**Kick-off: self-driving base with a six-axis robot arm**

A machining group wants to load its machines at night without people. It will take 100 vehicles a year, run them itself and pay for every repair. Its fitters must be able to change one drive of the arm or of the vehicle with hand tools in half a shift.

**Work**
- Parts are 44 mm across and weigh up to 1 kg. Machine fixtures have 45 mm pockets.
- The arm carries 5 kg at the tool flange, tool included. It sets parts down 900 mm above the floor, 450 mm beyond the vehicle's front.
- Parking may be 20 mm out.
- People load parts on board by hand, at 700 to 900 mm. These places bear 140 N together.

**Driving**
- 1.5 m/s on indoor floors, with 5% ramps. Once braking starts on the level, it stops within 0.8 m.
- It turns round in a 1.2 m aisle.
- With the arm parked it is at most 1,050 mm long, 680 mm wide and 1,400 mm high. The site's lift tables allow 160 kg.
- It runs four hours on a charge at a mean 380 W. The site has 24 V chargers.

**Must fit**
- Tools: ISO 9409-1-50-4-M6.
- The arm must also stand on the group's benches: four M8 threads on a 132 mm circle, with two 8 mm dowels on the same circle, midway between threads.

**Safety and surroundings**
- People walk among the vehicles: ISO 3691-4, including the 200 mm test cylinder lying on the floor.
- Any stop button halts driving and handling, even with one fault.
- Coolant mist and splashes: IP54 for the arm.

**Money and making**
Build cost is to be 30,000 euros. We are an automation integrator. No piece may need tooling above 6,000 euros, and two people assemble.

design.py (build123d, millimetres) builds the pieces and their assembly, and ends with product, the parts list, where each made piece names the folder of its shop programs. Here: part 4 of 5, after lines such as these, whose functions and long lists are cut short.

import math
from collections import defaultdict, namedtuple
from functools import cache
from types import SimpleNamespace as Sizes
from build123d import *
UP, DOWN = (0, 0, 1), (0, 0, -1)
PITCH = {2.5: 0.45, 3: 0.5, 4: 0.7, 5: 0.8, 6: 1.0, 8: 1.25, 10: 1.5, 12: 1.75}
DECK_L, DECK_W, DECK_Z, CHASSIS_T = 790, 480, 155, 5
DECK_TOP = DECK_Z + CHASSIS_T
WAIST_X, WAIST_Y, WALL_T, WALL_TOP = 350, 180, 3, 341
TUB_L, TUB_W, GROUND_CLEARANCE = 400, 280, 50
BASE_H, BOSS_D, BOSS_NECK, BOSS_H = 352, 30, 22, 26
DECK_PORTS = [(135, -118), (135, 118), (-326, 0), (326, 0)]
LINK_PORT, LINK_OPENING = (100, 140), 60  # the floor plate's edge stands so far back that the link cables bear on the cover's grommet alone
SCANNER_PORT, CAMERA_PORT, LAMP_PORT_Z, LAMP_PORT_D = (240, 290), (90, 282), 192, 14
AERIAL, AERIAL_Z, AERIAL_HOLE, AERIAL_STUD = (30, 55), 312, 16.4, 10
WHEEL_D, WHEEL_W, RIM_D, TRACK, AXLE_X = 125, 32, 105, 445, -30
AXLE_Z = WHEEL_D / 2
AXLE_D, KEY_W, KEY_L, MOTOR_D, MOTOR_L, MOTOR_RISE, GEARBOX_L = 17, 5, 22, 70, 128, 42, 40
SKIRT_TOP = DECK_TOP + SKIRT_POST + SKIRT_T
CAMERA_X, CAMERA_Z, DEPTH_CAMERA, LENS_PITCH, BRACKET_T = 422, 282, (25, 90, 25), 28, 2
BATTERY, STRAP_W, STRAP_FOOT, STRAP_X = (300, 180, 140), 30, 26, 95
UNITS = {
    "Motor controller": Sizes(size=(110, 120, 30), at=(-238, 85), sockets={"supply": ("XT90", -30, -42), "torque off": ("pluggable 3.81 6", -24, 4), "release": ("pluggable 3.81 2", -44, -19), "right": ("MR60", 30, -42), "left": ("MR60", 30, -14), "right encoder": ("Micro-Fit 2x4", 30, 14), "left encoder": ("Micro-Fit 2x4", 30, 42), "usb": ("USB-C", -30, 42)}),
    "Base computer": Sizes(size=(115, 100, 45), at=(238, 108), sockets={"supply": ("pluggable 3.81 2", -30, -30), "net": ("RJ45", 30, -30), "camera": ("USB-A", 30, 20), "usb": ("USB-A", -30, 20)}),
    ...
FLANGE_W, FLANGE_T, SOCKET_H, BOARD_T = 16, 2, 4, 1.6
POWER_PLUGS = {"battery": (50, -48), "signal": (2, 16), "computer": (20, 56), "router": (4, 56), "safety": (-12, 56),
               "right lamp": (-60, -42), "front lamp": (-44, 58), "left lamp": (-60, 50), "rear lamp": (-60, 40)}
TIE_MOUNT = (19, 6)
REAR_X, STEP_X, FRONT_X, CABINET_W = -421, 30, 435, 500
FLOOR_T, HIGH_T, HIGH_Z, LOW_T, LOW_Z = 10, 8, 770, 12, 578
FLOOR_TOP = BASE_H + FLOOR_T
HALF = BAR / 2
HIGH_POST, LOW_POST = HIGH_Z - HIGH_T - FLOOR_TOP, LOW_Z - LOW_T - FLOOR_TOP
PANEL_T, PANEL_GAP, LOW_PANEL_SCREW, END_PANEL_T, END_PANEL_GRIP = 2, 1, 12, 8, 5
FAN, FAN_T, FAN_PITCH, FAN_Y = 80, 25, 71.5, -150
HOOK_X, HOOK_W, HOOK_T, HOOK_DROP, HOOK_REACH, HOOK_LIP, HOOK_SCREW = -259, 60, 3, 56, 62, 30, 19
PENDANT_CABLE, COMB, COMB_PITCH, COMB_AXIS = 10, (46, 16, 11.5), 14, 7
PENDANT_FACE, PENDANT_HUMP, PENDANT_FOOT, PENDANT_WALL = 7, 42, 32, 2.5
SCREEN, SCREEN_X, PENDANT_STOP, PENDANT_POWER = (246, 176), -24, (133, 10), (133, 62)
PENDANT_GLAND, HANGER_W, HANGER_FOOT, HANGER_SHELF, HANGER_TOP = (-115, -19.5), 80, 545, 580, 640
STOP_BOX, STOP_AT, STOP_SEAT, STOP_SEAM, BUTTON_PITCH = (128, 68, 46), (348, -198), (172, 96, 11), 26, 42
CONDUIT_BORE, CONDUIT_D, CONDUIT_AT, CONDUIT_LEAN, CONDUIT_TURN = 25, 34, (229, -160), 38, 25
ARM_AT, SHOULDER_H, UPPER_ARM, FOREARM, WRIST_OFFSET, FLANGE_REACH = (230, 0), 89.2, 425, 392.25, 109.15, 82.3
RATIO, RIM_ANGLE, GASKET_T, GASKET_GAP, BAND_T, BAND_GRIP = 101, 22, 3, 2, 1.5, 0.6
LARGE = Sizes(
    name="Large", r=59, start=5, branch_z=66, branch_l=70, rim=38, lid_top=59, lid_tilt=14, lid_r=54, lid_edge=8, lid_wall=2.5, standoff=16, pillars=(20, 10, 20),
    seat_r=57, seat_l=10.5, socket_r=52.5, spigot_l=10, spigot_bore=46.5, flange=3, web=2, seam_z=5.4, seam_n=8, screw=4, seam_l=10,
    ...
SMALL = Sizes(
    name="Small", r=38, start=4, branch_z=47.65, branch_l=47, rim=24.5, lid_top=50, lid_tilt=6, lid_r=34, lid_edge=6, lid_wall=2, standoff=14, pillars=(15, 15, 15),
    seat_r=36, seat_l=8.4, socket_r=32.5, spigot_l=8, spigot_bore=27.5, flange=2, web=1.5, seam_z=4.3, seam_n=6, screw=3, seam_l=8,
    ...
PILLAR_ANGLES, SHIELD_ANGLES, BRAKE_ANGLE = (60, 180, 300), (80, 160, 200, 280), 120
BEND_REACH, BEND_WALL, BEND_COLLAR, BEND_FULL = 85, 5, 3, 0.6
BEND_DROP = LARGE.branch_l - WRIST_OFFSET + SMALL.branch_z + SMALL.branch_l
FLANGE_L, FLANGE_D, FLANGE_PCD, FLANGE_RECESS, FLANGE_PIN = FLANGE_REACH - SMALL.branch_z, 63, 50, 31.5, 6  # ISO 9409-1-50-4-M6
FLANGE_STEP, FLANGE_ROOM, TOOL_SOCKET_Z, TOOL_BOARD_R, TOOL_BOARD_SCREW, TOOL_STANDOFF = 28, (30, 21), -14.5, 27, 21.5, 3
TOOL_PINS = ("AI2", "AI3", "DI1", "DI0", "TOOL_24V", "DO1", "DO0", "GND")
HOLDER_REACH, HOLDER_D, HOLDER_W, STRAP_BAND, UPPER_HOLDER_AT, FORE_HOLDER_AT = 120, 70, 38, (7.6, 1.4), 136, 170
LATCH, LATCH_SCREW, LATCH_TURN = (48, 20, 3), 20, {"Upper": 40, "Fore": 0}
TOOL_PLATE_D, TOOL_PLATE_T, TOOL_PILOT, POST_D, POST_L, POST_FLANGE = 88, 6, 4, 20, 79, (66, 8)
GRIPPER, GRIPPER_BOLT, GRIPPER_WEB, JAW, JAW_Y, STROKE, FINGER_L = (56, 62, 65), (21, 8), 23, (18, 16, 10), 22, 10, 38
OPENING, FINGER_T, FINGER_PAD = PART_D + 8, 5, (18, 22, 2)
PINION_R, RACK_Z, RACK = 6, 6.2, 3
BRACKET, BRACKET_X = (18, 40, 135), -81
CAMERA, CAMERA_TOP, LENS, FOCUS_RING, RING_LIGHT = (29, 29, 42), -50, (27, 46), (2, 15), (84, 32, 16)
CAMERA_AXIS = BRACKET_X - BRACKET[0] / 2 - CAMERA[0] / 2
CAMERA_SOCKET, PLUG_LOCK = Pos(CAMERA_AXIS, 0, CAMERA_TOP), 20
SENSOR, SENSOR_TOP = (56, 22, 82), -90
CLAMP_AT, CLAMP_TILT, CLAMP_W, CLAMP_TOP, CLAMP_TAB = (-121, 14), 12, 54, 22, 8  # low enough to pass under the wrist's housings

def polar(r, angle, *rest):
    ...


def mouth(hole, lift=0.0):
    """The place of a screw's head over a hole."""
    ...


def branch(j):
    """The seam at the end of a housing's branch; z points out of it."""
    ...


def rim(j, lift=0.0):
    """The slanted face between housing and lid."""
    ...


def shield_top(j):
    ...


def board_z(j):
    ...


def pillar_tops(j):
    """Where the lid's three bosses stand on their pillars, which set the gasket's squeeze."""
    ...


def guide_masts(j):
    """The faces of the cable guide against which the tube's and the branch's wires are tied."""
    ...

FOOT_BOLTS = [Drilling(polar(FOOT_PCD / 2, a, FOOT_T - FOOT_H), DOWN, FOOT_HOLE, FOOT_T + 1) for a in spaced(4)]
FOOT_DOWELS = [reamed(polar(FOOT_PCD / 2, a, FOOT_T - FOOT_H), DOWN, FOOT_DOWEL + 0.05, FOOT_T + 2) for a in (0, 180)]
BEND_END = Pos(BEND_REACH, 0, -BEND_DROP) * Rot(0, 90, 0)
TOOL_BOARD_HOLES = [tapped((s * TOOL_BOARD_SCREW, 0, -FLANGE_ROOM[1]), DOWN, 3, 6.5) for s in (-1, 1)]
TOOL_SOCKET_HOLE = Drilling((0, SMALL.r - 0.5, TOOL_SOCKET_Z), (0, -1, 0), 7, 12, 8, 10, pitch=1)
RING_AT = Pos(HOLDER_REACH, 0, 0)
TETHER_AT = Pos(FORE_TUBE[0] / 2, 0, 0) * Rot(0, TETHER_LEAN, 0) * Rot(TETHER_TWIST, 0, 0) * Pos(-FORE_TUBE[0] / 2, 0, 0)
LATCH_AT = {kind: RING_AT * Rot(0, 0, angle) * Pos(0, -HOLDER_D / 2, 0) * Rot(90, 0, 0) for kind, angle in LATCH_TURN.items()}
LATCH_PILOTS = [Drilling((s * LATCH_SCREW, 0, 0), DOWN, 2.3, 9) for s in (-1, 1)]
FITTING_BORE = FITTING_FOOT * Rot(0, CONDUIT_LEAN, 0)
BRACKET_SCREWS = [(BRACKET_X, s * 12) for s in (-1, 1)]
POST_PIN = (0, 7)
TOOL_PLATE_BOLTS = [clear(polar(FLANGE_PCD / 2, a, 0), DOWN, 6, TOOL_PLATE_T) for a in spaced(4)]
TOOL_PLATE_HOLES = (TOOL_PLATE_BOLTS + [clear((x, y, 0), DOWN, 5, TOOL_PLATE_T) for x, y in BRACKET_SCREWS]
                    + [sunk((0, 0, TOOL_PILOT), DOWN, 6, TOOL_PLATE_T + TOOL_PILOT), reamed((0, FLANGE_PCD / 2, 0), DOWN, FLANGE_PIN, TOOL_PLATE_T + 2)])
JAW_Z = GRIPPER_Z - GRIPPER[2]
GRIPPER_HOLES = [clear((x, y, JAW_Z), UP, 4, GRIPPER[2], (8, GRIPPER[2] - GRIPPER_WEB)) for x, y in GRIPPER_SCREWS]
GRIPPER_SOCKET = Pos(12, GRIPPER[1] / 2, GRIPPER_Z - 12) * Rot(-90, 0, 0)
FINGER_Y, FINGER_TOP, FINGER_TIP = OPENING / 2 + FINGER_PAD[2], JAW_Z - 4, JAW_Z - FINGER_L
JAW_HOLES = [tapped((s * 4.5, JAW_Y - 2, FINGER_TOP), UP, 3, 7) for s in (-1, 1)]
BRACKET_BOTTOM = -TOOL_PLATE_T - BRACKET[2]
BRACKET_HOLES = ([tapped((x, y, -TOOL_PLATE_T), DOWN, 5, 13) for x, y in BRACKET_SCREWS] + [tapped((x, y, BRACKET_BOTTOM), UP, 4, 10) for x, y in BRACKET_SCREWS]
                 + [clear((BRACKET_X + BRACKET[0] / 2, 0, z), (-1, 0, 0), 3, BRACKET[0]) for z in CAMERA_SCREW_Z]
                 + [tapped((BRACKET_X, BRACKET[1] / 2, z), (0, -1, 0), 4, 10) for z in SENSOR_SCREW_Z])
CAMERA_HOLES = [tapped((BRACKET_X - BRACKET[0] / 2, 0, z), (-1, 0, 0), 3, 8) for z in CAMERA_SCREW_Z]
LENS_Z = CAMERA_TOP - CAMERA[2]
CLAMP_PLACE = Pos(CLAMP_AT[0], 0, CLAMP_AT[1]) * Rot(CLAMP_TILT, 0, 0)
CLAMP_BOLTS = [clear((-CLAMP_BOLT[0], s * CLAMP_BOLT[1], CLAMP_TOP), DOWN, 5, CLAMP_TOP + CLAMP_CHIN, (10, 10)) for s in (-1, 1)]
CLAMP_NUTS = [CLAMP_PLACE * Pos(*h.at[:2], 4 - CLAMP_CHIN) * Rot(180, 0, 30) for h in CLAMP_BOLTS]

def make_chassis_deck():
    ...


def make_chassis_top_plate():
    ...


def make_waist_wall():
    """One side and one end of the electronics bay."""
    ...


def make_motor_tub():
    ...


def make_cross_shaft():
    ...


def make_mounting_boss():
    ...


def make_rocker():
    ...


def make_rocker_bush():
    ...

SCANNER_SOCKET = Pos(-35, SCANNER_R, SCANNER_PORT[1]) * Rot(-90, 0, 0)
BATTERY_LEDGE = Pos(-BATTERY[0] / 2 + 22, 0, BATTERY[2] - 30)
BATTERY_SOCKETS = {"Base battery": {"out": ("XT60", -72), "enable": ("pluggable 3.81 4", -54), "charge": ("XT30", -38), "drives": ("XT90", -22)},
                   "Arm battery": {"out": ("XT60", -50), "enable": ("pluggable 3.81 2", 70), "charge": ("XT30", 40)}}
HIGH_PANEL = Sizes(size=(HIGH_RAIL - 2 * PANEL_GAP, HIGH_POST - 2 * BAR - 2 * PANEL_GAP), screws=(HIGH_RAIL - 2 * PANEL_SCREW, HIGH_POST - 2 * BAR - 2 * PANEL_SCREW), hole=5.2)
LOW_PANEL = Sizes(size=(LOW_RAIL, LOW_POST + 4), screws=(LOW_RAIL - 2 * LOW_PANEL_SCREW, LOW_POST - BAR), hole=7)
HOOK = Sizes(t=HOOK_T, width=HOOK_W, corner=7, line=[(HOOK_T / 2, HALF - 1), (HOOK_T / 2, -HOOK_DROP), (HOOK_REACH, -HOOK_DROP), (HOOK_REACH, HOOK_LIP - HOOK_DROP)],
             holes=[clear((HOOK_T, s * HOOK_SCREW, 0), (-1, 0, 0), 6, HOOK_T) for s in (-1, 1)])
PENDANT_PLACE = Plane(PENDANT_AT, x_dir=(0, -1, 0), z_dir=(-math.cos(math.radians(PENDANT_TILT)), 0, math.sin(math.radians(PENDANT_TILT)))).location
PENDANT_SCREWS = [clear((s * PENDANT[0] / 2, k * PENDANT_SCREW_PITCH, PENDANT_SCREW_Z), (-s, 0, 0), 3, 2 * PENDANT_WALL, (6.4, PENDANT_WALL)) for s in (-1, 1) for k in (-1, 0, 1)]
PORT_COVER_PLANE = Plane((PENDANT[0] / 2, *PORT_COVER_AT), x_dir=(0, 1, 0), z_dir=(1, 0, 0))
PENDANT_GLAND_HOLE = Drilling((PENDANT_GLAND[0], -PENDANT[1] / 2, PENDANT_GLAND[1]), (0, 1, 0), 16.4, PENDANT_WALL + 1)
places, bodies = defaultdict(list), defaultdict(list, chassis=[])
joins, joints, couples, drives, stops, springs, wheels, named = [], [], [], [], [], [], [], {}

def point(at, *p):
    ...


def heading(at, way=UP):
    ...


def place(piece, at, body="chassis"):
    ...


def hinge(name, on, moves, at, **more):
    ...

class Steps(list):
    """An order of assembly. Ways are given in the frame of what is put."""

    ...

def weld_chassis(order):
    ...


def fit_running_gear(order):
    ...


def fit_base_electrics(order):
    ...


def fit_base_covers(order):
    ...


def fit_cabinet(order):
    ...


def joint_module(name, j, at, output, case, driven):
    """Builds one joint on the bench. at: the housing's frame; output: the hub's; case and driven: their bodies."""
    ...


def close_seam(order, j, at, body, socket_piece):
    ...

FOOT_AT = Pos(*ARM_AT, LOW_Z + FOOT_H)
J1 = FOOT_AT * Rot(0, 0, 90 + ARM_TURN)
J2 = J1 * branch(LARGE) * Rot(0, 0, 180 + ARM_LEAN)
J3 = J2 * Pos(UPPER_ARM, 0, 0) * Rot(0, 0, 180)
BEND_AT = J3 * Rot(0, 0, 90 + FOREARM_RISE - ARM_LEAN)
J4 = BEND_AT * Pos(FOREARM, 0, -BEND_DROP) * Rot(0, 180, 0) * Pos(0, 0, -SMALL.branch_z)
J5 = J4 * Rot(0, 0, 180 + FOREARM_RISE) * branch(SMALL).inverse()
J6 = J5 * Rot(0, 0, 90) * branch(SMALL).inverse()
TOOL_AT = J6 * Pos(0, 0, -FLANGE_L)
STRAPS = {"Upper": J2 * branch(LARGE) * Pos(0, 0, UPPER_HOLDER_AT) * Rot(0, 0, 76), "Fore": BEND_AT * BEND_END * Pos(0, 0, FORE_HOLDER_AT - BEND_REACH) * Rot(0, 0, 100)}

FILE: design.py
HOLDERS = STRAPS | {"Fore": STRAPS["Fore"] * TETHER_AT}
# Each axis turns 360 degrees either way from its zero; these are its angles as drawn.
# The ranges are the bare arm's. On the vehicle solid pieces meet sooner: counted from these angles, at base -138 (stop box) and 174 (conduit fitting),
# shoulder -54 and 84 (the decks) and elbow 249 (arm deck). Past half a turn, a wrist winds the conduit's loop round itself
ARM_ANGLES = {"base": 0, "shoulder": 90, "elbow": -84, "wrist 1": 96, "wrist 2": 90, "wrist 3": 0}


def fit_arm(order):
    def module(name, j, at, output, case, driven, inverted, steps=order):
        parent, child = (driven, case) if inverted else (case, driven)
        hinge(name, parent, child, at, range=[-360 - ARM_ANGLES[name], 360 - ARM_ANGLES[name]])
        steps.fit(f"{name} joint", joint_module(name, j, at, output, case, driven), at, UP if inverted else (-1, 0, 0), 60)
        couples.append({"follows": f"{name} rotor", "drive": name, "ratio": -RATIO if inverted else RATIO, "between": [named[name].gear[2], named[name].gear[0 if inverted else 1]], "unit": True})

    def tube(name, j, start, end, body, lift):
        unit = Steps(body)
        pipe = unit.put(f"{name} tube", start * Pos(0, 0, lift))
        for at in (start, end):
            unit.put(f"{name} flange", at, DOWN, glue=pipe)  # epoxy, cured in a jig that clocks the two flanges
        order.fit(f"{name} tube", unit, start, travel=40)

    for h in FOOT_DOWELS:
        order.put("Dowel 8x16", Pos(*ARM_AT, LOW_Z - 9) * Pos(*h.at[:2]), press="Arm deck-1")  # m6 in H7, drawn at their nominal size
    order.put("Foot", FOOT_AT)
    order.screw("Cap", 8, 20, FOOT_BOLTS, FOOT_AT)
    bench = Steps("shoulder")  # the shoulder's seam is closed on the bench, where a driver reaches its lowest screws
    module("base", LARGE, J1, FOOT_AT, "shoulder", "chassis", True, bench)
    module("shoulder", LARGE, J2, J1 * branch(LARGE), "upper arm", "shoulder", True, bench)
    close_seam(bench, LARGE, J1 * branch(LARGE), "shoulder", "Large housing-1")
    order.fit("base and shoulder", bench, travel=60)
    close_seam(order, LARGE, FOOT_AT, "chassis", "Foot-1")
    tube("Upper arm", LARGE, J2 * branch(LARGE), J3 * branch(LARGE), "upper arm", 0)
    close_seam(order, LARGE, J2 * branch(LARGE), "upper arm", "Large housing-2")
    module("elbow", LARGE, J3, BEND_AT, "upper arm", "forearm", False)
    close_seam(order, LARGE, J3 * branch(LARGE), "upper arm", "Large housing-3")
    order.put("Elbow bend", BEND_AT, DOWN, body="forearm")
    close_seam(order, LARGE, BEND_AT, "forearm", "Elbow bend-1")
    tube("Forearm", SMALL, BEND_AT * BEND_END, J4 * branch(SMALL), "forearm", SMALL.flange)
    close_seam(order, SMALL, BEND_AT * BEND_END, "forearm", "Elbow bend-1")
    for k, (at, output, case, driven) in enumerate(((J4, J5 * branch(SMALL), "forearm", "wrist 1"), (J5, J6 * branch(SMALL), "wrist 1", "wrist 2"), (J6, J6, "wrist 2", "tool")), 1):
        module(f"wrist {k}", SMALL, at, output, case, driven, False)
        close_seam(order, SMALL, at * branch(SMALL), case, f"Small housing-{k}")
    unit = Steps("tool")
    unit.put("Tool flange", J6)
    unit.put("Tool socket", J6 * mouth(TOOL_SOCKET_HOLE))
    unit.put_all("Spacer M3x3", [J6 * mouth(h) for h in TOOL_BOARD_HOLES])
    unit.put("Tool board", J6 * Pos(0, 0, TOOL_STANDOFF - FLANGE_ROOM[1]))
    unit.screw("Cap", 3, 10, TOOL_BOARD_HOLES, J6, TOOL_STANDOFF + BOARD_T)
    order.fit("tool flange", unit, J6, DOWN, 40)
    close_seam(order, SMALL, J6, "tool", "Tool flange-1")
    for name in ARM_ANGLES:
        j, at, case = named[name].j, named[name].at, named[name].case
        order.put(f"{j.name} gasket", at * rim(j).location, body=case, glue=named[name].shell)
        order.put(f"{j.name} lid", at, body=case)
        order.put_all("Sealing screw M3x8", [at * tip * Pos(0, 0, j.lid_wall) for tip in pillar_tops(j)], 40, case)


def fit_tool(order):
    unit, at = Steps("tool"), TOOL_AT
    post = unit.put("Tool post", at)
    unit.put("Dowel 3x10", at * Pos(*POST_PIN, -TOOL_PLATE_T - 6), press=post)
    plate = unit.put("Tool plate", at)
    unit.screw("Countersunk", 6, 20, TOOL_PLATE_HOLES[6:7], at)
    unit.put("Dowel 6x12", at * Pos(0, FLANGE_PCD / 2, -TOOL_PLATE_T), press=plate)
    order.fit("tool post", unit, at, DOWN, 30)
    order.put_all("Cap screw M6x12", [at * mouth(h._replace(at=(*h.at[:2], -TOOL_PLATE_T), along=UP)) for h in TOOL_PLATE_BOLTS], 14, "tool")
    unit, jaws = Steps("tool"), (("near jaw", at * Rot(0, 0, 180)), ("far jaw", at))
    parts = [place("Gripper", at, "tool"), place("Gripper pinion", at, "grip")] + [place("Gripper jaw", frame, body) for body, frame in jaws]
    unit.bring(parts)
    hinge("grip", "tool", "grip", at * Pos(0, 0, JAW_Z + 17) * Rot(180, 0, 0), range=[0, round(math.degrees(STROKE / PINION_R), 1)])
    for (body, frame), jaw in zip(jaws, parts[2:]):
        finger = Steps(body)
        finger.put("Finger pad", frame * Pos(0, FINGER_Y, FINGER_TIP + FINGER_PAD[1] / 2) * Rot(90, 0, 0), travel=25, glue=finger.put("Finger", frame))
        unit.fit(f"{body} finger", finger, frame, DOWN, 60)
        unit.screw("Cap", 3, 10, JAW_HOLES, frame, FINGER_T, body)
        joints.append({"name": body, "type": "slide", "on": "tool", "moves": body, "at": point(frame, 0, JAW_Y, JAW_Z + 3), "axis": heading(frame, (0, -1, 0)), "range": [0, STROKE]})
        couples.append({"follows": body, "drive": "grip", "ratio": round(math.radians(PINION_R), 4), "between": [jaw, parts[1]], "unit": True})
    drives.append({"joint": "grip", "by": parts[:2], "rated": 0.84, "peak": 0.84, "speed": 480, "brake": True})
    order.fit("gripper", unit, at, DOWN, 30)
    order.put_all("Cap screw M4x30", [at * mouth(h, GRIPPER_WEB - GRIPPER[2]) for h in GRIPPER_HOLES], GRIPPER[2] + FINGER_L + 20, "tool")
    unit = Steps("tool")
    unit.put("Camera bracket", at)
    unit.put("Camera", at, (-1, 0, 0))
    unit.screw("Cap", 3, 25, CAMERA_HOLES, at, BRACKET[0])
    unit.bring([place(piece, at * Pos(CAMERA_AXIS, 0, LENS_Z), "tool") for piece in ("Lens", "Lens ring")], at, DOWN)
    unit.put("Ring light", at, DOWN)
    unit.screw("Cap", 4, 20, BRACKET_HOLES[2:4], at, RING_LIGHT[2] - 4)
    unit.put("Height sensor", at, (0, 1, 0))
    unit.screw("Cap", 4, 30, BRACKET_HOLES[6:], at, SENSOR[1])
    order.fit("camera", unit, at, DOWN, 30)
    unit = Steps("tool")
    unit.put("Conduit clamp", at)
    unit.put_all("Lock nut M5", [at * nut for nut in CLAMP_NUTS], 12)
    unit.screw("Cap", 5, 50, CLAMP_BOLTS, at * CLAMP_PLACE)  # drawn tight once the conduit is in
    order.fit("conduit clamp", unit, at, travel=60)
    for piece, z in (("Spacer M5x8", 0), ("Washer M5", CLAMP_TAB)):  # so that the camera's bracket is clamped through metal only
        order.put_all(piece, [at * Pos(*spot, z) for spot in BRACKET_SCREWS], 20, "tool")
    order.screw("Cap", 5, 25, BRACKET_HOLES[:2], at, TOOL_PLATE_T + CLAMP_TAB + 1, "tool")
    guides = (("Upper", "upper arm", "Upper arm tube-1"), ("Fore", "forearm", "Forearm tube-1"))
    for kind, body, pipe in guides:
        holder = order.put(f"{kind} conduit holder", HOLDERS[kind], (1, 0, 0), body=body)
        joins.append([order.wrap(f"{kind} holder strap", STRAPS[kind], "tied", body, tie=pipe), holder, "tie"])
    for kind, body, _ in guides:  # the latches go on once the conduit lies in the rings
        order.put("Holder latch", HOLDERS[kind] * LATCH_AT[kind], body=body)
        order.screw("Tapping", 2.9, 9.5, LATCH_PILOTS, HOLDERS[kind] * LATCH_AT[kind], LATCH[2], body)


def close_cabinet(order):
    for s in (-1, 1):
        for kind, k, x, z, face, screw in (("High", HIGH_PANEL, (REAR_X + STEP_X) / 2, FLOOR_TOP + HIGH_POST / 2, CABINET_W / 2 - PANEL_T, "M4x8"),
                                           ("Low", LOW_PANEL, (STEP_X + FRONT_X) / 2, FLOOR_TOP + LOW_POST / 2, CABINET_W / 2, "M6x10")):
            at = Pos(x, s * face, z) * Rot(-90 * s, 0, 0)
            order.put(f"{kind} side panel", at)
            order.put_all(f"Button screw {screw}", [at * Pos(a * k.screws[0] / 2, b * k.screws[1] / 2, PANEL_T) for a in (-1, 1) for b in (-1, 1)])
    for z, flip in ((HIGH_Z - HIGH_T - HALF, 0), (FLOOR_TOP + HALF, 180)):
        at = Pos(HOOK_X, -CABINET_W / 2, z) * Rot(0, 0, -90) * Rot(flip, 0, 0)
        hook = order.put("Cable hook", at, (1, 0, 0))
        order.screw("Button", 6, 10, HOOK.holes, at)
        order.put("Cable comb", at * Pos(HOOK_REACH / 2, 0, HOOK_T / 2 - HOOK_DROP), travel=35, glue=hook)
    named["rail tie"] = tie(order, "High side rail-2", Pos(-150, -CABINET_W / 2, HIGH_Z - 13) * Rot(90, 0, -32), PENDANT_CABLE)
    named["deck tie"] = tie(order, "Arm deck-1", Pos(134, -110, LOW_Z) * Rot(0, 0, 82), PENDANT_CABLE)  # keeps the cable off the arm
    unit, at = Steps(), PENDANT_PLACE
    unit.put("Touch panel", at, DOWN, glue=unit.put("Pendant front", at))  # elastic tape, drawn without its thickness
    for piece, spot in (("Pendant stop button", PENDANT_STOP), ("Pendant power button", PENDANT_POWER)):
        unit.put(piece, at * Pos(spot))
        unit.put("Panel nut", at * Pos(*spot, -PENDANT_WALL - 3), DOWN)
    named["pendant ties"] = {name: tie(unit, "Touch panel-1", at * Pos(x, -50, -9) * Rot(180, 0, 0), 4) for name, x in (("first", -50), ("second", 75))}
    shell, entry = Steps(), at * mouth(PENDANT_GLAND_HOLE)
    back = shell.put("Pendant back", at)
    named["pendant gland"] = Sizes(copy=shell.put("Cable gland", entry), at=entry)
    shell.reach_in("Gland nut", [at * Pos(PENDANT_GLAND_HOLE.at) * Rot(-90, 0, 0) * Pos(0, 0, PENDANT_WALL)], 12, [60 * v for v in heading(at)])
    unit.fit("pendant back", shell, at, DOWN)
    unit.screw("Tapping", 2.9, 9.5, PENDANT_SCREWS, at)
    unit.put("Port cover", at * PORT_COVER_PLANE.location, travel=12, snap=back)
    order.extend([{"group": "pendant", "steps": unit}, {"put": ["@pendant"], "path": [[0, 0, 45], [-80, 0, 0]]}])
    joins.append([back, "Pendant hanger-1", "rests"])  # it hangs by its pocket on the hanger's tongue


def lay_out():
    order = Steps()
    for stage in (weld_chassis, fit_running_gear, fit_base_electrics, fit_base_covers, fit_cabinet, fit_arm, fit_tool, close_cabinet):
        stage(order)
    wire_arm()
    wire_outside()
    return order


def copies(name, piece):
    return [at * piece for at in places[name]]


def threads(holes):
    return [{"male": False, "d": h.tap, "pitch": PITCH[h.tap], "from": list(h.at), "to": list(Vector(h.at) + Vector(h.along) * h.tap_depth)} for h in holes]


def thread(male, d, pitch, z0, z1, x=0):
    return {"male": male, "d": d, "pitch": pitch, "from": [x, 0, z0], "to": [x, 0, z1]}


def made(folder, material, finish, **more):
    return {"folder": folder, "material": material, "finish": finish, **more}


def bought(name, finish, material, grams, **more):
    return {"bought": name, "finish": finish, "material": material, "grams": grams, **more}


# ================================================================ Wiring
# Rails
#   24 V battery, 40 Ah, which the main switch turns on and off by "rear panel"; it precharges its outlets, and their electronic fuses reset themselves.
#     Drive outlet, 40 A: the motor controller, 25 A at the wheels' rated torque and speed; it limits its draw to 40 A, so peak torque is there to 0.9 m/s.
#     Second outlet, 10 A: the power board, and from there over three resettable fuses to computer (1 A) and router (0.2 A); to the safety controller with
#     scanners, sonars, speed encoders and the arm controller's safety board (1 A); and to the lamps (0.75 A). So no fuse in the bay is ever changed.
#     Standby outlet, 3 A, live also when the pack is off or has shut down at a tenth of its charge: the brake release switch (0.6 A).
#   48 V battery, 25 Ah, with its own 20 A fuse: arm controller (15.5 A at most, 4.2 A in the mean) and the converter (1.3 A) that gives 24 V to vision
#     computer, network switch and fan: 4.5 hours. The second main switch turns it on by "arm enable".
#   Each pack charges, on or off, through a port of its own whose diode leaves the socket dead ("rear panel", "arm charge").
#   48 V arm bus, 14 A, which the arm controller cuts at a stop or a lasting 15 A: from board to board through the hollow shafts, with the RS-485 pair.
#     A large joint at 140 N m and 180 degrees a second takes 13.6 A of it (gear 75%, motor 90%), and 10.9 A in its phases at 0.17 N m/A; 11.7 A at 150 N m.
#     Up to the elbow three AWG20 wires and three 6 A contacts carry each pole. The wrists (1.5 A each) and the tool hang on a 5 A fuse of the
#     elbow's board, which their thinnest wire, AWG24 in PTFE, bears; a 1 A fuse on the tool board guards the last plug.
#   24 V tool supply, 0.6 A, from the tool board. Without it the gripper's brake keeps the grip.
# Drivers and inputs
#   Wheel motors with their brakes and encoders: motor controller, by "right wheel" and "left wheel". Its release input lifts both brakes, for pushing by hand.
#   Joint motors and brakes: J3 and J4 of the joint's board, by "<joint> motor" and "<joint> brake"; both encoders' heads sit on that board.
#     After power-up each motor turns to its disc's index, and the output's absolute ring tells which of the 101 turns that is.
#   Scanners, sonars and each wheel's second encoder: safety controller. By "base supplies" it holds the motor controller's two safe torque off
#     inputs and reads their state back; when they open, the bridges are dead and the brakes fall in. It keeps them open while a charge plug
#     bridges its socket's pilot contacts or the brakes are released. Depth camera: base computer. Aerials: router.
#   Stop button on the deck, two break contacts, and reset button: safety controller, by "stop box", the terminal module and "safety link".
#   The pendant's stop and power buttons: the arm controller's safety board, by "pendant". By "arm safety" that board has the base's 24 V and passes
#     the stops both ways, so the base drives, stops and resets with the arm's pack off. The cabinet unplugs at terminal module and network switch.
#   Gripper: tool board, by "tool socket" and "gripper". Camera, ring light and height sensor: vision computer, by "dress pack". Fan: "cabinet supplies".
harnesses = []
FREE_LENGTHS = {  # from plug or hold to the next
    "base battery": [200], "drive supply": [255], "base supplies": [80, 90, 100, 65, 220, 150, 220, 150, 205, 120, 75, 60, 95],
    "right lamp": [195, 160], "front lamp": [190, 280, 250, 275, 185], "left lamp": [170, 210, 170, 170], "rear lamp": [155], "front scanner": [395],
    "rear scanner": [300, 180, 205], "sonars": [115, 120, 240], "depth camera": [220], "motor data": [180, 220, 165], "computer net": [150], "safety net": [195],
    "arm battery": [125, 295, 160], "cabinet supplies": [155, 375, 290, 225, 120], "vision net": [180], "arm net": [300], "net link": [525],
    "tool socket": [14], "gripper": [190],
    "dress pack": [80, 95, 210, 185, 2150, 175, 215, 225], "pendant": [35, 1130, 405, 425, 435, 415, 315, 425, 335, 485, 49, 85, 130, 105, 150],
    "right wheel": [105, 120, 120, 105, 300, 245, 270, 255], "left wheel": [105, 120, 120, 105, 270, 230, 250, 185, 270], "right aerial": [100, 135, 255], "left aerial": [100, 135, 240],
    "arm enable": [230, 160], "rear panel": [115, 115, 105, 92, 185, 225, 85, 85, 145, 195, 170], "arm charge": [215, 160, 200],
    "safety link": [545], "arm safety": [570], "stop box": [255, 295],
    **{f"{name} {load}": [lengths[name.startswith("wrist")]] for name in ARM_ANGLES for load, lengths in (("motor", (80, 55)), ("brake", (55, 40)))},
    "arm bus 1": [435, 20, 235, 36], "arm bus 2": [38, 190, 36], "arm bus 3": [38, 26, 385, 26, 38], "arm bus 4": [32, 555, 26], "arm bus 5": [28, 145, 26], "arm bus 6": [28, 145, 26], "arm bus 7": [28, 108],
}
X, Y = (1, 0, 0), (0, 1, 0)
COLOURS = ("white", "brown", "green", "yellow", "grey", "pink", "blue", "red", "black", "violet", "orange", "green-white",
           "green-brown", "yellow-white", "yellow-brown", "grey-white", "grey-brown", "pink-white")
BUS_LINKS = ((14, 3, 20),) * 3 + ((4.9, 1, 22), (3.4, 1, 22), (1.9, 1, 22), (0.4, 1, 24))  # amps, wires to a pole and their gauge
BUS_CABLE = 7
STOP_NETS = "STOP_1A STOP_1B STOP_2A STOP_2B RESET_A RESET_B"
ARM_SAFETY_NETS = "SAFETY_24V GND PENDANT_1A PENDANT_1B PENDANT_2A PENDANT_2B GUARD_1A GUARD_1B GUARD_2A GUARD_2B"
COIL_Z, COIL_R = FLOOR_TOP + HIGH_POST / 2, HIGH_POST / 2 - HALF - HOOK_DROP + HOOK_T / 2 + COMB_AXIS


def harness(name, after, ends, runs, holds=None, **content):
    """A run lists ends, holds and points, and may end in a dict with its cover. Each stretch takes the next of the free lengths."""
    lengths, laid = iter(FREE_LENGTHS.get(name, ())), []
    for run in runs:
        *way, more = run if isinstance(run[-1], dict) else (*run, {})
        via = [item for stop in way[:-1] for item in ((stop, next(lengths, 0)) if isinstance(stop, str) else ([round(v, 1) for v in stop],))]
        laid.append({"via": via + way[-1:], **more})
    harnesses.append({"name": name, **({"after": after} if after else {}), "ends": ends, "holds": holds or {}, "runs": laid, **content})


def end(copy, by, at, p=(0, 0, 0), out=UP, row=X, **more):
    return {"on": copy, "by": by, "at": point(at, *p), "out": heading(at, out), "row": heading(at, row), **more}


def plug(unit, name):
    kind, x, y = UNITS[unit].sockets[name]
    return end(named[unit].copy, kind, named[unit].at, (x, y, UNITS[unit].size[2] + SOCKET_H), keyed="label")


def battery_plug(name, port="out"):
    kind, y = BATTERY_SOCKETS[name][port]
    return end(named[name].copy, kind, named[name].at * BATTERY_LEDGE, (0, y, SOCKET_H))


def power_plug(name):
    return {"board": "Power board-1", "ref": f"J{list(POWER_PLUGS).index(name) + 1}", "keyed": "label"}


def lugs(device, pitch):
    return end(device.copy, "solder", device.at, (0, 0, -26), DOWN, pitch=pitch)


def tie(order, on, at, bundle):
    mount = order.put("Tie mount", at, travel=15, glue=on)
    return {"tie": mount, "at": point(at, 0, 0, TIE_MOUNT[1] + bundle / 2 + 0.3), "along": heading(at, X)}


def pair(nets, a, b, size, amps, pins=((1, 1), (2, 2)), colours=("red", "black")):
    return [[net, f"{a}.{p}", f"{b}.{q}", f"{size} {colour}", amps] for net, (p, q), colour in zip(nets.split(), pins, colours)]


def xt_pair(net, a, b, size, amps):
    return pair(f"{net} GND", a, b, size, amps, ((2, 2), (1, 1)))


def cable(kind, d, a, b, nets="", amps=0.1, first_a=1, first_b=1):
    cores = [[net, str(first_a + k), str(first_b + k), COLOURS[k], amps] for k, net in enumerate(nets.split())]
    return {"kind": kind, "d": d, "from": a, "to": b, **({"cores": cores} if cores else {"amps": amps})}


def lead(name, after, a, b, points, kind, d, nets="", amps=0.1, holds=None):
    harness(name, after, {"a": a, "b": b}, [["a", *points, "b"]], holds, cables=[cable(kind, d, "a", "b", nets, amps)])


def last_put(order):
    return order[-1]["put"][0]


def wire_base(order):
    def deck_tie(x, y, bundle):
        return tie(order, named["deck"], Pos(x, y, DECK_TOP), bundle)

    def wall_tie(side, u, z, bundle):
        a, reach = {"right": (0, WAIST_Y), "front": (90, WAIST_X), "left": (180, WAIST_Y), "rear": (270, WAIST_X)}[side]
        return tie(order, f"Waist wall-{1 + a // 180}", Rot(0, 0, a) * Pos(u if a < 180 else -u, WALL_T - reach, z) * Rot(-90, 0, 0), bundle)

    def through_deck(k, dy=0):
        return [(DECK_PORTS[k][0], DECK_PORTS[k][1] + dy, z) for z in (DECK_Z - 8, DECK_TOP + 12)]

    trunk = {"rear": deck_tie(-100, -145, 12.5), "front": deck_tie(110, -145, 12.5)}
    lamp_ties = {"front": {"nose": wall_tie("front", 100, 195, 3.5), "front": deck_tie(130, 150, 3.5), "rear": deck_tie(-110, 155, 3.5), "tail": wall_tie("rear", 110, 180, 3.5)},
                 "left": {"front": wall_tie("left", -40, 215, 3.5), "rear": wall_tie("left", -240, 215, 3.5), "tail": wall_tie("rear", 90, 225, 3.5)}, "right": {"rear": wall_tie("right", -180, 225, 3.5)}}
    data_ties = {"rear": wall_tie("left", -130, 262, 4), "front": wall_tie("left", 80, 262, 4)}
    scanner_ties = {"rear": wall_tie("right", -80, 290, 6), "front": wall_tie("right", 90, 290, 6)}
    wheel_ties = {side: tie(order, named["Base battery"].copy, Pos(-55, y, DECK_TOP + BATTERY[2]), 11) for side, y in (("right", -10), ("left", 60))}
    tub_ties = {side: tie(order, "Motor tub-1", Pos(98, s * (TUB_W / 2 - WALL_T), 112) * Rot(0, -28, 0) * Rot(90 * s, 0, 0), 13) for side, s in (("right", -1), ("left", 1))}
    aerial_ties = {side: {"rear": wall_tie(side, 70, 320, 3), "front": wall_tie(side, 200, 320, 3)} for side in ("right", "left")}
    speed_ties = {"right": {}, "left": {"across": tie(order, named["Base battery"].copy, Pos(132, 30, DECK_TOP + BATTERY[2]) * Rot(0, 0, 90), 4)}}
    panel_ties = {"wall": tie(order, "Waist wall-2", Pos(WALL_T - WAIST_X, -5, 225) * Rot(0, -90, 0) * Rot(180, 0, 0), 11),
                  "battery": tie(order, named["Base battery"].copy, Pos(-55, -62, DECK_TOP + BATTERY[2]), 6.5), "across": tie(order, named["Base battery"].copy, Pos(132, -62, DECK_TOP + BATTERY[2]), 6.5)}
    after, (sonar_1, sonar_2, switch, inlet, release) = last_put(order), named["ports"]
    harness("base battery", after, {"a": battery_plug("Base battery"), "b": power_plug("battery")}, [["a", (-150, -95, 315), (-184, -132, 260), "b"]], wires=xt_pair("BATTERY", "a", "b", "AWG14 silicone", 10))
    harness("drive supply", after, {"a": battery_plug("Base battery", "drives"), "b": plug("Motor controller", "supply")}, [["a", (-165, -12, 328), (-250, 32, 290), "b"]],
            wires=xt_pair("DRIVES", "a", "b", "AWG10 silicone", 25))
    harness("rear panel", after, {"inlet": lugs(inlet, 5), "switch": lugs(switch, 8), "release": lugs(release, 3.2), "charge": battery_plug("Base battery", "charge"),
                                  "enable": battery_plug("Base battery", "enable"), "brakes": plug("Motor controller", "release"), "interlocks": plug("Safety controller", "interlocks")},
            [["inlet", (-355, -22, 112), "join"], ["switch", (-355, 22, 112), "join"], ["release", (-350, 0, 114), "join"], ["join", *through_deck(2), "wall", {"cover": "braid"}],
             ["wall", (-325, 20, 275), (-285, 62, 255), "brakes"], ["wall", (-310, -30, 305), "split", {"cover": "braid"}], ["split", (-145, -40, 312), "charge"], ["split", (-145, -54, 310), "enable"],
             ["split", (-110, -62, 320), "battery", (95, -62, 314), "across", (195, -85, 300), "interlocks"]],
            panel_ties | {"join": {"at": [*DECK_PORTS[2], DECK_Z - 18], "along": list(UP)}, "split": {"at": [-190, -48, 315], "along": list(X)}},
            wires=pair("GND CHARGE", "inlet", "charge", "AWG16 silicone", 10, colours=("black", "red")),
            cables=[cable("2x0.34 cable", 4, "switch", "enable", "GND ENABLE", 0.01), cable("2x0.34 cable", 4, "enable", "release", "STANDBY GND", 0.6, 3),
                    cable("2x0.34 cable", 4, "release", "brakes", "RELEASE RELEASE_0V", 0.6, 3), cable("2x0.14 cable", 3.2, "release", "interlocks", "BRAKED_A BRAKED_B", 0.01, 5),
                    cable("2x0.14 cable", 3.2, "inlet", "interlocks", "PILOT_A PILOT_B", 0.01, 3, 3)])
    rear = {name: power_plug(name) for name in ("computer", "router", "safety", "signal")} | {"drives": plug("Motor controller", "torque off")}
    front = {"to_computer": plug("Base computer", "supply"), "to_router": plug("Router", "supply"), "to_safety": plug("Safety controller", "supply"),
             "to_signal": plug("Safety controller", "signal"), "to_drives": plug("Safety controller", "torque off")}
    harness("base supplies", after, rear | front,
            [*([name, "split"] for name in rear), ["split", (-162, -112, 215), (-135, -143, 179), "rear", "front", (160, -140, 195), (170, -108, 245), "fan", {"cover": "braid"}],
             *(["fan", name] for name in front)],
            trunk | {"split": {"at": [-195, -85, 232], "along": [0.7, -0.7, 0]}, "fan": {"at": [172, -90, 262], "along": [0.4, 0.6, 0.7]}},
            cables=[cable("2x0.5 cable", 4.6, name, f"to_{name}", f"{rail} GND", amps) for name, rail, amps in (("computer", "+24V", 1), ("router", "+24V", 0.2), ("safety", "SAFETY_24V", 1))]
            + [cable("2x0.25 cable", 3.5, "signal", "to_signal", "LAMP_ON GND", 0.05), cable("6x0.25 cable", 5.5, "drives", "to_drives", "STO_1 STO_1_0V STO_2 STO_2_0V STO_STATE_A STO_STATE_B", 0.02)])
    for k, (side, s, to_safety) in enumerate((("right", -1, [(160, -140, 275), (240, -148, 275)]), ("left", 1, [(140, 102, 295), "across", (165, -45, 318), (248, -78, 292)]))):
        motor, y = named[f"{side} motor"], wheel_ties[side]["at"][1]
        exits = {name: end(motor, "lead", Pos(AXLE_X + MOTOR_D / 2, s * at, AXLE_Z + MOTOR_RISE), out=X, row=Y) for name, at in (("windings", 104), ("encoder", 90), ("second", 78))}
        harness(f"{side} wheel", after, exits | {"power": plug("Motor controller", side), "signals": plug("Motor controller", f"{side} encoder"), "speed": plug("Safety controller", f"{side} speed")},
                [*([name, "tub"] for name in exits), ["tub", *through_deck(k), "split"], ["split", (105, s * 112, 250), (45, s * 102, 305), (0, (y + s * 90) / 2, 318), "tie"],
                 ["tie", (-175, 57 + s * 10, 295), "power"], ["tie", (-170, 90 + s * 20, 300), "signals"], ["split", *to_safety, "speed"]],
                {"tub": tub_ties[side], "split": {"at": [*DECK_PORTS[k], DECK_TOP + 35], "along": list(UP)}, "tie": wheel_ties[side]} | speed_ties[side],
                cables=[cable("3x2.5 flex cable", 8.5, "windings", "power", "U V W", 12.5), cable("8x0.14 screened flex cable", 5, "encoder", "signals", "5V 0V A B INDEX SCREEN BRAKE BRAKE_0V", 0.3),
                        cable("4x0.14 screened flex cable", 4, "second", "speed", "SPEED_24V SPEED_0V SPEED_A SPEED_B SPEED_SCREEN", 0.03)])
        aerial = named[f"aerial {k + 1}"]
        lead(f"{side} aerial", after, end(aerial.copy, "lead", aerial.at, (0, 0, -AERIAL_STUD), DOWN), plug("Router", f"{side} aerial"),
             [(22, s * 145, 316), "rear", "front", (236, s * 135, 322), (224, 10 + s * 45, 295)], "coax RG316", 2.5, holds=aerial_ties[side])
    ways = {"right": [(-60, -168, LAMP_PORT_Z), (-100, -155, 218), "rear", (-270, -150, 225)], "left": [(60, 168, LAMP_PORT_Z), (25, 155, 210), "front", "rear", (-315, 158, 220), "tail", (-310, 0, 228)],
            "front": [(338, -40, LAMP_PORT_Z), (318, -15, 203), (325, 40, 200), "nose", (322, 160, 178), (250, 168, 166), "front", "rear", (-300, 162, 170), "tail", (-320, 55, 185), (-295, 5, 212)],
            "rear": [(-338, 40, LAMP_PORT_Z), (-308, 10, 212)]}
    for (side, x), lamp in zip((("right", -60), ("front", -40), ("left", -60), ("rear", -40)), named["lamps"]):
        lead(f"{side} lamp", after, end(lamp.copy, "lead", lamp.at, (x, lamp.inset, SKIRT_TOP + 3), Y), power_plug(f"{side} lamp"), ways[side], "2x0.25 cable", 3.5, "LAMP_PLUS LAMP_MINUS", 0.25, lamp_ties.get(side))
    for side, s, way in (("front", 1, [(250, 120, 300), (270, 0, 290)]), ("rear", -1, [(-195, -138, 290), "rear", "front", (180, -115, 290)])):
        scanner = named[f"{side} scanner"]
        at = scanner.at * SCANNER_SOCKET
        lead(f"{side} scanner", after, end(scanner.copy, "M12 8", at, (0, 0, 8), row=Y, exit=heading(at, (-1, 0, 0))), plug("Safety controller", side),
             [(s * (SCANNER_PORT[0] + 5), s * (WAIST_Y + 8), SCANNER_PORT[1]), (s * (SCANNER_PORT[0] - 3), s * (WAIST_Y - 15), SCANNER_PORT[1]), *way], "8x0.25 cable", 6,
             "+24V GND OSSD_1 OSSD_2 FIELD_1 FIELD_2 DATA_A DATA_B", 0.25, scanner_ties if s < 0 else None)
    harness("sonars", after, {"a": end(sonar_1.copy, "lead", sonar_1.at, (0, 0, -26), DOWN), "b": end(sonar_2.copy, "lead", sonar_2.at, (0, 0, -26), DOWN), "c": plug("Safety controller", "sonar")},
            [["a", (350, -20, 112), "join"], ["b", (350, 20, 112), "join"], ["join", *through_deck(3), (310, -50, 255), "c"]], {"join": {"at": [*DECK_PORTS[3], DECK_Z - 18], "along": list(UP)}},
            cables=[cable("3x0.14 cable", 3.5, "c", name, f"+24V GND ECHO_{first}", 0.03, first) for name, first in (("a", 1), ("b", 4))])
    lead("depth camera", after, end("Depth camera-1", "USB-C", Pos(CAMERA_X, DEPTH_CAMERA[1] / 2, CAMERA_Z), out=Y), plug("Base computer", "camera"),
         [(395, 94, CAMERA_Z), (WAIST_X, *CAMERA_PORT), (300, 110, 285)], "USB cable", 4, amps=0.4)
    lead("motor data", after, plug("Motor controller", "usb"), plug("Base computer", "usb"), [(-225, 148, 262), "rear", "front", (170, 148, 272)], "USB cable", 4, holds=data_ties)
    lead("computer net", after, plug("Base computer", "net"), plug("Router", "computer"), [(280, 36, 268)], "Cat6 patch cable", 4)
    lead("safety net", after, plug("Safety controller", "net"), plug("Router", "safety"), [(240, -40, 275)], "Cat6 patch cable", 4)

def wire_cabinet(order):
    def floor_tie(x, y, bundle):
        return tie(order, "Floor plate-1", Pos(x, y, FLOOR_TOP), bundle)

    fan_ties = {"rear": floor_tie(85, -135, 4), "front": floor_tie(300, -135, 4)}
    for name, y, bundle in (("arm tie", 0, BUS_CABLE), ("dress tie", -70, 9)):
        named[name] = tie(order, named["Arm battery"].copy, Pos(ARM_AT[0] - 60, y, FLOOR_TOP + BATTERY[2]), bundle)
    named["stop tie"] = tie(order, named["Arm battery"].copy, Pos(ARM_AT[0] + 132, 0, FLOOR_TOP + BATTERY[2]) * Rot(0, 0, 90), 6)
    port_ties = {port: tie(order, named["Arm battery"].copy, Pos(ARM_AT[0], BATTERY_SOCKETS["Arm battery"][port][1], FLOOR_TOP + BATTERY[2]), 6) for port in ("charge", "enable")}
    after = last_put(order)
    harness("arm charge", after, {"a": lugs(named["Arm charge socket"], 5), "b": battery_plug("Arm battery", "charge"), "pilot": plug("Terminal module", "pilot")},
            [["a", (350, 120, 480), (295, 70, 516), "tie", (125, 40, 520), "b"], ["a", (320, 150, 460), (260, 164, 440), "pilot"]], {"tie": port_ties["charge"]},
            wires=pair("GND CHARGE_48V", "a", "b", "AWG16 silicone", 5, colours=("black", "red")) + pair("ARM_PILOT_A ARM_PILOT_B", "a", "pilot", "AWG24", 0.01, ((3, 1), (4, 2)), ("white", "brown")))
    lead("arm enable", after, lugs(named["Main switch"], 8), battery_plug("Arm battery", "enable"), [(350, 170, 480), (295, 120, 516), "tie", (125, 70, 520)], "2x0.34 cable", 4, "GND ENABLE", 0.01, {"tie": port_ties["enable"]})
    harness("arm battery", after, {"a": battery_plug("Arm battery"), "b": plug("Arm controller", "supply"), "c": plug("Converter", "in")},
            [["a", (70, -70, 520), "split"], ["split", (-90, -130, 560), (-180, -150, 600), "b"], ["split", (-45, -155, 480), "c"]], {"split": {"at": [10, -100, 510], "along": [-0.9, -0.44, 0]}},
            wires=xt_pair("+48V", "a", "b", "AWG14 silicone", 15.5) + xt_pair("+48V", "a", "c", "AWG16 silicone", 1.3))
    harness("cabinet supplies", after, {"out": plug("Converter", "out"), "vision": plug("Vision computer", "supply"), "switch": plug("Network switch", "supply"),
                                        "fan": end(named["Fan"].copy, "lead", named["Fan"].at, (28, -32, -FAN_T), DOWN, pitch=2)},
            [["out", (-130, -90, 480), "vision"], ["out", (-110, -60, 500), (-95, 90, 470), "switch"], ["out", (-70, -120, 470), (10, -130, 390), "rear", "front", "fan"]], fan_ties,
            cables=[cable(f"2x{size} cable", d, "out", name, "+24V GND", amps, 2 * k + 1) for k, (name, size, d, amps) in enumerate((("vision", 0.75, 5.4, 2), ("switch", 0.5, 4.6, 0.2), ("fan", 0.34, 4, 0.1)))])
    lead("vision net", after, plug("Vision computer", "net"), plug("Network switch", "vision"), [(-130, 125, 490)], "Cat6 patch cable", 4)
    lead("arm net", after, plug("Arm controller", "net"), plug("Network switch", "arm"), [(-175, 125, 600), (-115, 170, 520)], "Cat6 patch cable", 4)
    x, y = LINK_PORT
    lead("net link", after, plug("Router", "link") | {"after": "Tie mount-1"}, plug("Network switch", "link"),
         [(185, 70, 280), (125, 135, 295), (x, y + 5, BASE_H), (80, 155, 430), (-20, 175, 465)], "Cat6 patch cable", 4)
    lead("safety link", after, plug("Safety controller", "link") | {"after": "Tie mount-1"}, plug("Terminal module", "link"),
         [(190, -10, 300), (165, 90, 312), (115, 130, 312), (x, y - 5, BASE_H), (x + 2, y - 5, 420), (145, y - 4, 455)], "18x0.14 cable", 6.8, f"{STOP_NETS} {ARM_SAFETY_NETS} ARM_PILOT_A ARM_PILOT_B", 0.25)
    lead("arm safety", after, plug("Terminal module", "arm"), plug("Arm controller", "link"), [(165, 180, 460), (60, 195, 485), (-30, 190, 510), (-110, 180, 580), (-185, 170, 612)], "10x0.25 cable", 6.8, ARM_SAFETY_NETS, 0.25)


def wire_arm():
    def guide_tie(m, way):
        (inner, outer), half = guide_masts(m.j), 2.8 if m.j is LARGE else 2
        return {"tie": m.guide, "at": point(m.at, outer + half if way == "branch" else inner - half, 0, board_z(m.j) + BOARD_T + m.j.ties[way == "branch"]), "along": heading(m.at)}

    def jacket_end(hold, past, body):
        return {"by": "strip", "at": point(Pos(hold["at"]), *(past * v for v in hold["along"])), "along": hold["along"], "body": body}

    def bus_end(m, way):
        """A plug, the crown of the wires' bow behind it, their tie, and their way on from there, out of the joint."""
        j, top = m.j, board_z(m.j)
        (x, y), tie_x = getattr(j, f"{way}_plug"), guide_masts(j)[way == "branch"]
        onward = ((tie_x + 3, 0, top - 2), (j.room_r + 1, 0, j.branch_z + 8), (j.branch_l - 5, 0, j.branch_z + 0.5)) if way == "branch" else ((0, 0, top - 3), (0, 0, 5))
        return Sizes(plug={"board": m.board, "ref": {"branch": "J1", "tube": "J2", "wrist": "J5"}[way], "keyed": "reach", "fitted_in_place": way != "branch"},
                     bow=[point(m.at, (x + tie_x) / 2, y * 0.6, top + BOARD_T + j.ties[way == "branch"] + (8 if j is LARGE else 6))], tie=guide_tie(m, way), onward=[point(m.at, *p) for p in onward])

    base, shoulder, elbow, *wrists = modules = [named[name] for name in ARM_ANGLES]
    for name, m in zip(ARM_ANGLES, modules):
        j, top, large = m.j, board_z(m.j), m.j is LARGE
        windings = end(m.stator, "lead", m.at, (j.stator_r - 4, 0, j.stack_z + j.stack + j.end_turn - 0.6), row=Y, pitch=2.6 if large else 1.8)
        way = [(j.board_flat + 3.5, -9 if large else -6, top), (j.board_flat + 3, j.motor_plug[1] * 0.8, top + (28 if large else 16))]
        harness(f"{name} motor", m.pillars[0], {"a": windings, "b": {"board": m.board, "ref": "J3", "fitted_in_place": large}}, [["a", *(point(m.at, *p) for p in way), "b"]],
                wires=[[f"PHASE_{phase}", f"a.{k}", f"b.{k}", f"{'AWG16 PTFE' if large else 'AWG24 silicone'} {colour}", 11 if large else 1.5] for k, (phase, colour) in enumerate(zip("UVW", ("red", "white", "black")), 1)])
        coil = end(m.solenoid, "lead", m.at * Rot(0, 0, BRAKE_ANGLE), (j.star_r + j.coil[0] - 3, j.coil[1] / 2, shield_top(j) + 4), Y, pitch=1.3)
        way = [polar(j.board_r - 1, BRAKE_ANGLE + 28, top + 1), polar(j.board_r - 4, BRAKE_ANGLE + 27, top + 14)]
        harness(f"{name} brake", m.pillars[0], {"a": coil, "b": {"board": m.board, "ref": "J4"}}, [["a", *(point(m.at, *p) for p in way), "b"]],
                wires=pair("BRAKE_PLUS BRAKE_MINUS", "a", "b", "AWG26 silicone", 0.1))

    controller = Sizes(plug=plug("Arm controller", "arm"), bow=[(-170, 0, 585), (0, 0, 520)], tie=named["arm tie"], onward=[(ARM_AT[0] - 8, 0, 535), (*ARM_AT, LOW_Z)])
    tool = Sizes(plug={"board": "Tool board-1", "ref": "J1", "after": "Tool board-1"}, bow=[], tie=None, onward=[])
    upper_arm, forearm = bus_end(shoulder, "branch"), bus_end(elbow, "wrist")
    forearm.onward += [point(BEND_AT, *p) for p in ((12, 0, -35), (BEND_REACH, 0, -BEND_DROP))]
    links = [(controller, bus_end(base, "tube"), "Large band-2"), (bus_end(base, "branch"), bus_end(shoulder, "tube"), "Large band-1"),
             (upper_arm, bus_end(elbow, "branch"), "Large band-4"), (forearm, bus_end(wrists[0], "branch"), "Small band-2"),
             *((bus_end(a, "tube"), bus_end(b, "branch"), f"Small band-{k}") for k, (a, b) in enumerate(zip(wrists, wrists[1:]), 3)), (bus_end(wrists[2], "tube"), tool, "Small band-5")]
    # Through a joint, fine-stranded wires lie loose in a braid, only the RS-485 pair twisted. They are tied with the joint at its zero, and so twist
    # one turn either way. In the cabinet and the upper arm, where nothing turns, they keep their jacket.
    for k, ((a, b, after), (amps, count, gauge)) in enumerate(zip(links, BUS_LINKS), 1):
        poles = [(net, f"AWG{gauge} PTFE flex {colour}", round(amps / count, 2)) for net, colour in (("WRIST_48V>+48V" if a is forearm else "+48V", "red"), ("GND", "black"))]
        data = [(net, f"AWG26 PTFE flex {colour}", 0.05) for net, colour in (("BUS_A", "white"), ("BUS_B", "blue"))]
        pins = list(enumerate(poles + data if count == 1 else [pin for pole, line in zip(poles, data) for pin in [pole] * count + [line]], 1))
        ends, loose, jacketed = {"a": a.plug, "b": b.plug}, [("a", "b")], []
        middle = [["near", *a.onward, *b.onward[::-1], "far" if b.tie else "b", {"cover": "braid"}]]
        if a is controller:
            ends["jacket"], loose, jacketed = jacket_end(a.tie, 20, "chassis"), [("jacket", "b")], [("a", "jacket")]
            middle = [["near", "jacket"], ["jacket", *middle[0][1:]]]
        elif a is upper_arm:
            ends |= {"low": jacket_end(a.tie, -26, "upper arm"), "high": jacket_end(b.tie, -26, "upper arm")}
            loose, jacketed = [("a", "low"), ("high", "b")], [("low", "high")]
            middle = [["near", "low"], ["low", *a.onward[1:], *b.onward[:0:-1], "high"], ["high", "far"]]
        harness(f"arm bus {k}", after, ends, [["a", *a.bow, "near"], *middle] + [["far", *b.bow, "b"]] * bool(b.tie), {"near": a.tie} | ({"far": b.tie} if b.tie else {}),
                wires=[[net, f"{p}.{pin}", f"{q}.{pin}", size, share] for p, q in loose for pin, (net, size, share) in pins],
                cables=[{"kind": "6x0.5 PTFE flex cable with a twisted pair", "d": BUS_CABLE, "from": p, "to": q,
                         "cores": [[net, str(pin), str(pin), size, share] for pin, (net, size, share) in pins]} for p, q in jacketed])
    harness("tool socket", "Tool board-1", {"a": {"board": "Tool board-1", "ref": "J2", "fitted_in_place": True}, "b": end("Tool socket-1", "lead", J6, (0, SMALL.r - 7.5, TOOL_SOCKET_Z), (0, -1, 0), (-1, 0, 0), pitch=0.8)},
            [["a", "b"]], wires=[[net, f"a.{k + 1}", f"b.{k + 1}", f"AWG28 PTFE {COLOURS[k]}", 0.6 if k in (4, 7) else 0.05] for k, net in enumerate(TOOL_PINS)])


def wire_outside():
    def tool(*points):
        return [point(TOOL_AT, *p) for p in points]

    def grip(copy, at):
        return {"by": copy, "at": point(at, 0, 0, 0), "along": heading(at)}

    def through(kind):
        return [point(HOLDERS[kind] * RING_AT, 0, 0, s * HOLDER_W / 2) for s in (-1, 0, 1)]

    lead("gripper", "Conduit clamp-1", end("Tool socket-1", "M8 8", J6, (0, SMALL.r + 8.5, TOOL_SOCKET_Z), Y, exit=heading(J6, DOWN)), end("Gripper-1", "M8 8", TOOL_AT * GRIPPER_SOCKET, (0, 0, 6), row=Y, exit=heading(TOOL_AT, X)),
         tool((20, 58, -45), (66, 50, -72)), "8x0.14 flex cable", 4.5, " ".join(TOOL_PINS), 0.3)
    lead("stop box", "Stop box-1", end("Stop box-1", "lead", Pos(*STOP_AT, LOW_Z + STOP_SEAT[2]), out=DOWN), plug("Terminal module", "stop"),
         [(*STOP_AT, 560), (355, -150, 520), "tie", (340, 90, 525), (280, 136, 490)], "6x0.25 cable", 5.5, STOP_NETS, 0.05, {"tie": named["stop tie"]})
    holds = {"join": {"at": [-10, -25, 500], "along": list(X)}, "tie": named["dress tie"], "deck": grip("Conduit fitting-1", Pos(*CONDUIT_AT, LOW_Z) * FITTING_BORE * Pos(0, 0, 25)),
             "wrist": grip("Conduit clamp-1", TOOL_AT * CLAMP_PLACE * Rot(90, 0, 0))}
    ends = {"net": plug("Vision computer", "camera"), "io": plug("Vision computer", "tool"),
            "camera": end("Camera-1", "RJ45", TOOL_AT * CAMERA_SOCKET, (0, 0, SOCKET_H), exit=heading(TOOL_AT, (0, -1, 0))),
            "light": end("Ring light-1", "lead", TOOL_AT, (CAMERA_AXIS + 8, -32, BRACKET_BOTTOM)), "sensor": end("Height sensor-1", "lead", TOOL_AT, (BRACKET_X + 28, 31, SENSOR_TOP))}
    knee = [(280, -135, 648), (335, -85, 680), (368, -15, 710), (366, 55, 755), (352, 97, 815)]
    bow = [(356, 103, 940), (380, 105, 1020), (405, 100, 1100), (400, 80, 1180), (340, 50, 1220), (250, 25, 1220), (160, 22, 1210)]
    loop = [(0, 62, 1240), (-62, 80, 1195), (-82, 95, 1095), (-80, 120, 990), (-120, 150, 935), (-178, 185, 965), (-218, 215, 1060), (-290, 240, 1125), (-360, 212, 1092)]
    conduit = ["deck", *knee, *through("Upper"), *bow, *through("Fore"), *loop, "wrist", {"cover": f"conduit {CONDUIT_BORE}"}]
    harness("dress pack", "Fore holder strap-1", ends,
            [["net", "join"], ["io", "join"], ["join", (90, -80, 518), "tie", (200, -125, 515), (200, -168, 540), "deck"], conduit, ["wrist", *tool((-128, -62, 2), (-104, -70, -30)), "camera"],
             ["wrist", *tool((-108, -50, 0), (-97, -36, -80)), "light"], ["wrist", *tool((-100, -48, 10), (-60, -30, -30), (-53, 20, -55)), "sensor"]], holds,
            cables=[cable("Cat6 robot cable", 5, "net", "camera"), cable("2x0.25 robot cable", 3.5, "io", "light", "LIGHT GND", 0.2), cable("4x0.14 robot cable", 4, "io", "sensor", "+24V GND HEIGHT IN_RANGE", 0.05, 3)])
    # Two turns lie untied on the hooks; lifted off, they give the pendant 3 m of cable.
    coil, holds = [], {"rail": named["rail tie"], "deck": named["deck tie"]}
    for k in range(5):
        y, top = COMB_PITCH * (k // 2 - 1) - (HOOK_REACH + CABINET_W) / 2, k % 2 == 0
        holds[f"hook{k}"] = {"by": f"Cable comb-{1 if top else 2}", "at": [HOOK_X, y, COIL_Z + (COIL_R if top else -COIL_R)], "along": list(X)}
        coil += [f"hook{k}", *((HOOK_X + 0.85 * u, y + (0 if top else COMB_PITCH / 2), COIL_Z + v) for u, v in (polar(COIL_R, 90 + 180 * k + a) for a in range(30, 180, 30)) if k < 4)]
    way = [(-470, 95, 400), (-455, -60, 385), (-440, -200, 385), (-440, -270, 368), (-398, -302, 348), (-286, -305, 329), (-193, -303, 343), (-143, -298, 382), (-122, -295, 470), (-135, -295, 580),
           (-185, -295, 670), *coil, (-326, -266, 725), (-330, -262, 765), (-305, -260, 790), (-250, -260, 796)]
    inside = {"after": named["pendant ties"]["second"]["tie"]}  # all is wired and tied before the back goes on
    ends = {"box": plug("Arm controller", "pendant") | {"after": "Cable gland-1", "fitted_in_place": True},
            "jacket": {"by": "strip", "at": point(PENDANT_PLACE, PENDANT_GLAND[0], -80, PENDANT_GLAND[1]), "along": heading(PENDANT_PLACE, Y)},
            "display": end("Touch panel-1", "Micro-Fit 2x4", PENDANT_PLACE, (PENDANT_GLAND[0], -25, -18), (0, -1, 0), fitted_in_place=True, **inside),
            "stop": end("Pendant stop button-1", "solder", PENDANT_PLACE, (*PENDANT_STOP, -16), DOWN, pitch=4, **inside),
            "power": end("Pendant power button-1", "solder", PENDANT_PLACE, (*PENDANT_POWER, -12), DOWN, pitch=6, **inside)}
    holds |= {name: grip(named[f"{name} gland"].copy, named[f"{name} gland"].at * Pos(0, 0, 8)) for name in ("pendant", "riser")}
    holds |= {name: hold | inside for name, hold in named["pendant ties"].items()}
    # Behind the gland the jacket ends. Each stop channel runs through one break contact of the button; video and USB stay twisted up to the display.
    cores = [(net, f"{to}.{pin}", *(("0.5 mm2", 0.67) if net in ("+12V", "GND") else ("0.25 mm2", 0.05)))
             for to, nets in (("display", "+12V GND VIDEO_P VIDEO_N USB_P USB_N"), ("stop", "STOP_1A STOP_1B STOP_2A STOP_2B"), ("power", "ON ON_0V")) for pin, net in enumerate(nets.split(), 1)]
    colours = (*COLOURS[:len(cores)], "bare")
    cores.append(("SCREEN", "display.7", "0.25 mm2", 0))
    harness("pendant", None, ends,
            [["jacket", "pendant"], ["pendant", *way, "rail"],
             ["rail", (-96, -272, 717), (15, -272, 645), (70, -240, 610), (112, -185, 592), "deck", (138, 0, 587), (115, 120, 589), "riser"], ["riser", (-100, 120, 640), (-250, 0, 650), "box"], ["jacket", "display", {"cover": "twisted"}], ["jacket", "first", "second"],
             ["second", point(PENDANT_PLACE, 128, -15, -28), "stop"], ["second", *(point(PENDANT_PLACE, *p) for p in ((106, -25, -16), (110, 35, -17), (128, 54, -22))), "power"]], holds,
            wires=[[net, f"jacket.{k + 1}", to, f"{size} {colours[k]}", amps] for k, (net, to, size, amps) in enumerate(cores)],
            cables=[{"kind": "12x0.25 hybrid flex cable with two screened twisted pairs", "d": PENDANT_CABLE, "from": "box", "to": "jacket",
                     "cores": [[net, str(k + 1), str(k + 1), f"{colours[k]} {size}", amps] for k, (net, _, size, amps) in enumerate(cores)]}])


WHITE, GREY, PALE_BLUE = "#efeee8 plastic", "#747573 paint", "#a3c6d6 plastic"
GEARMOTOR = "brushless geared motor 24 V 250 W, 15:1, with two encoders and 1 N m brake"
CASTER = "swivel castor 125 mm with M12 stem, 100 kg"
SCANNER = "safety laser scanner 270 degrees 24 V 6 W"
STATION = "control station with two-channel emergency stop button and reset button"
PARALLEL_GRIPPER = "servo gripper 24 V 140 N: motor, encoder, power-off brake that keeps the grip, rack and pinion, two parallel jaws"
CAMERA_LENS = "C-mount lens 12 mm with focus ring, 100 mm to infinity"
LARGE_MOTOR, SMALL_MOTOR = "frameless brushless motor 85 x 22, 48 V 1.9 N m", "frameless brushless motor 50 x 14, 48 V 0.4 N m"
LARGE_GEAR, SMALL_GEAR = (f"hollow strain wave reducer size {size}, 100:1, with sealed crossed roller bearing" for size in (25, 14))

if __name__ == "__main__":
    order = lay_out()
    assembly = Compound(children=[
        *copies("Chassis deck", make_chassis_deck()),  # Chassis deck
        *copies("Motor tub", make_motor_tub()),  # Motor tub
        *copies("Cross shaft", make_cross_shaft()),  # Cross shaft
        *copies("Waist wall", make_waist_wall()),  # Waist wall
        *copies("Chassis top plate", make_chassis_top_plate()),  # Chassis top plate
        *copies("Mounting boss", make_mounting_boss()),  # Mounting boss
        *copies("Rocker", make_rocker()),  # Rocker
        *copies("Rocker bush", make_rocker_bush()),  # Rocker bush
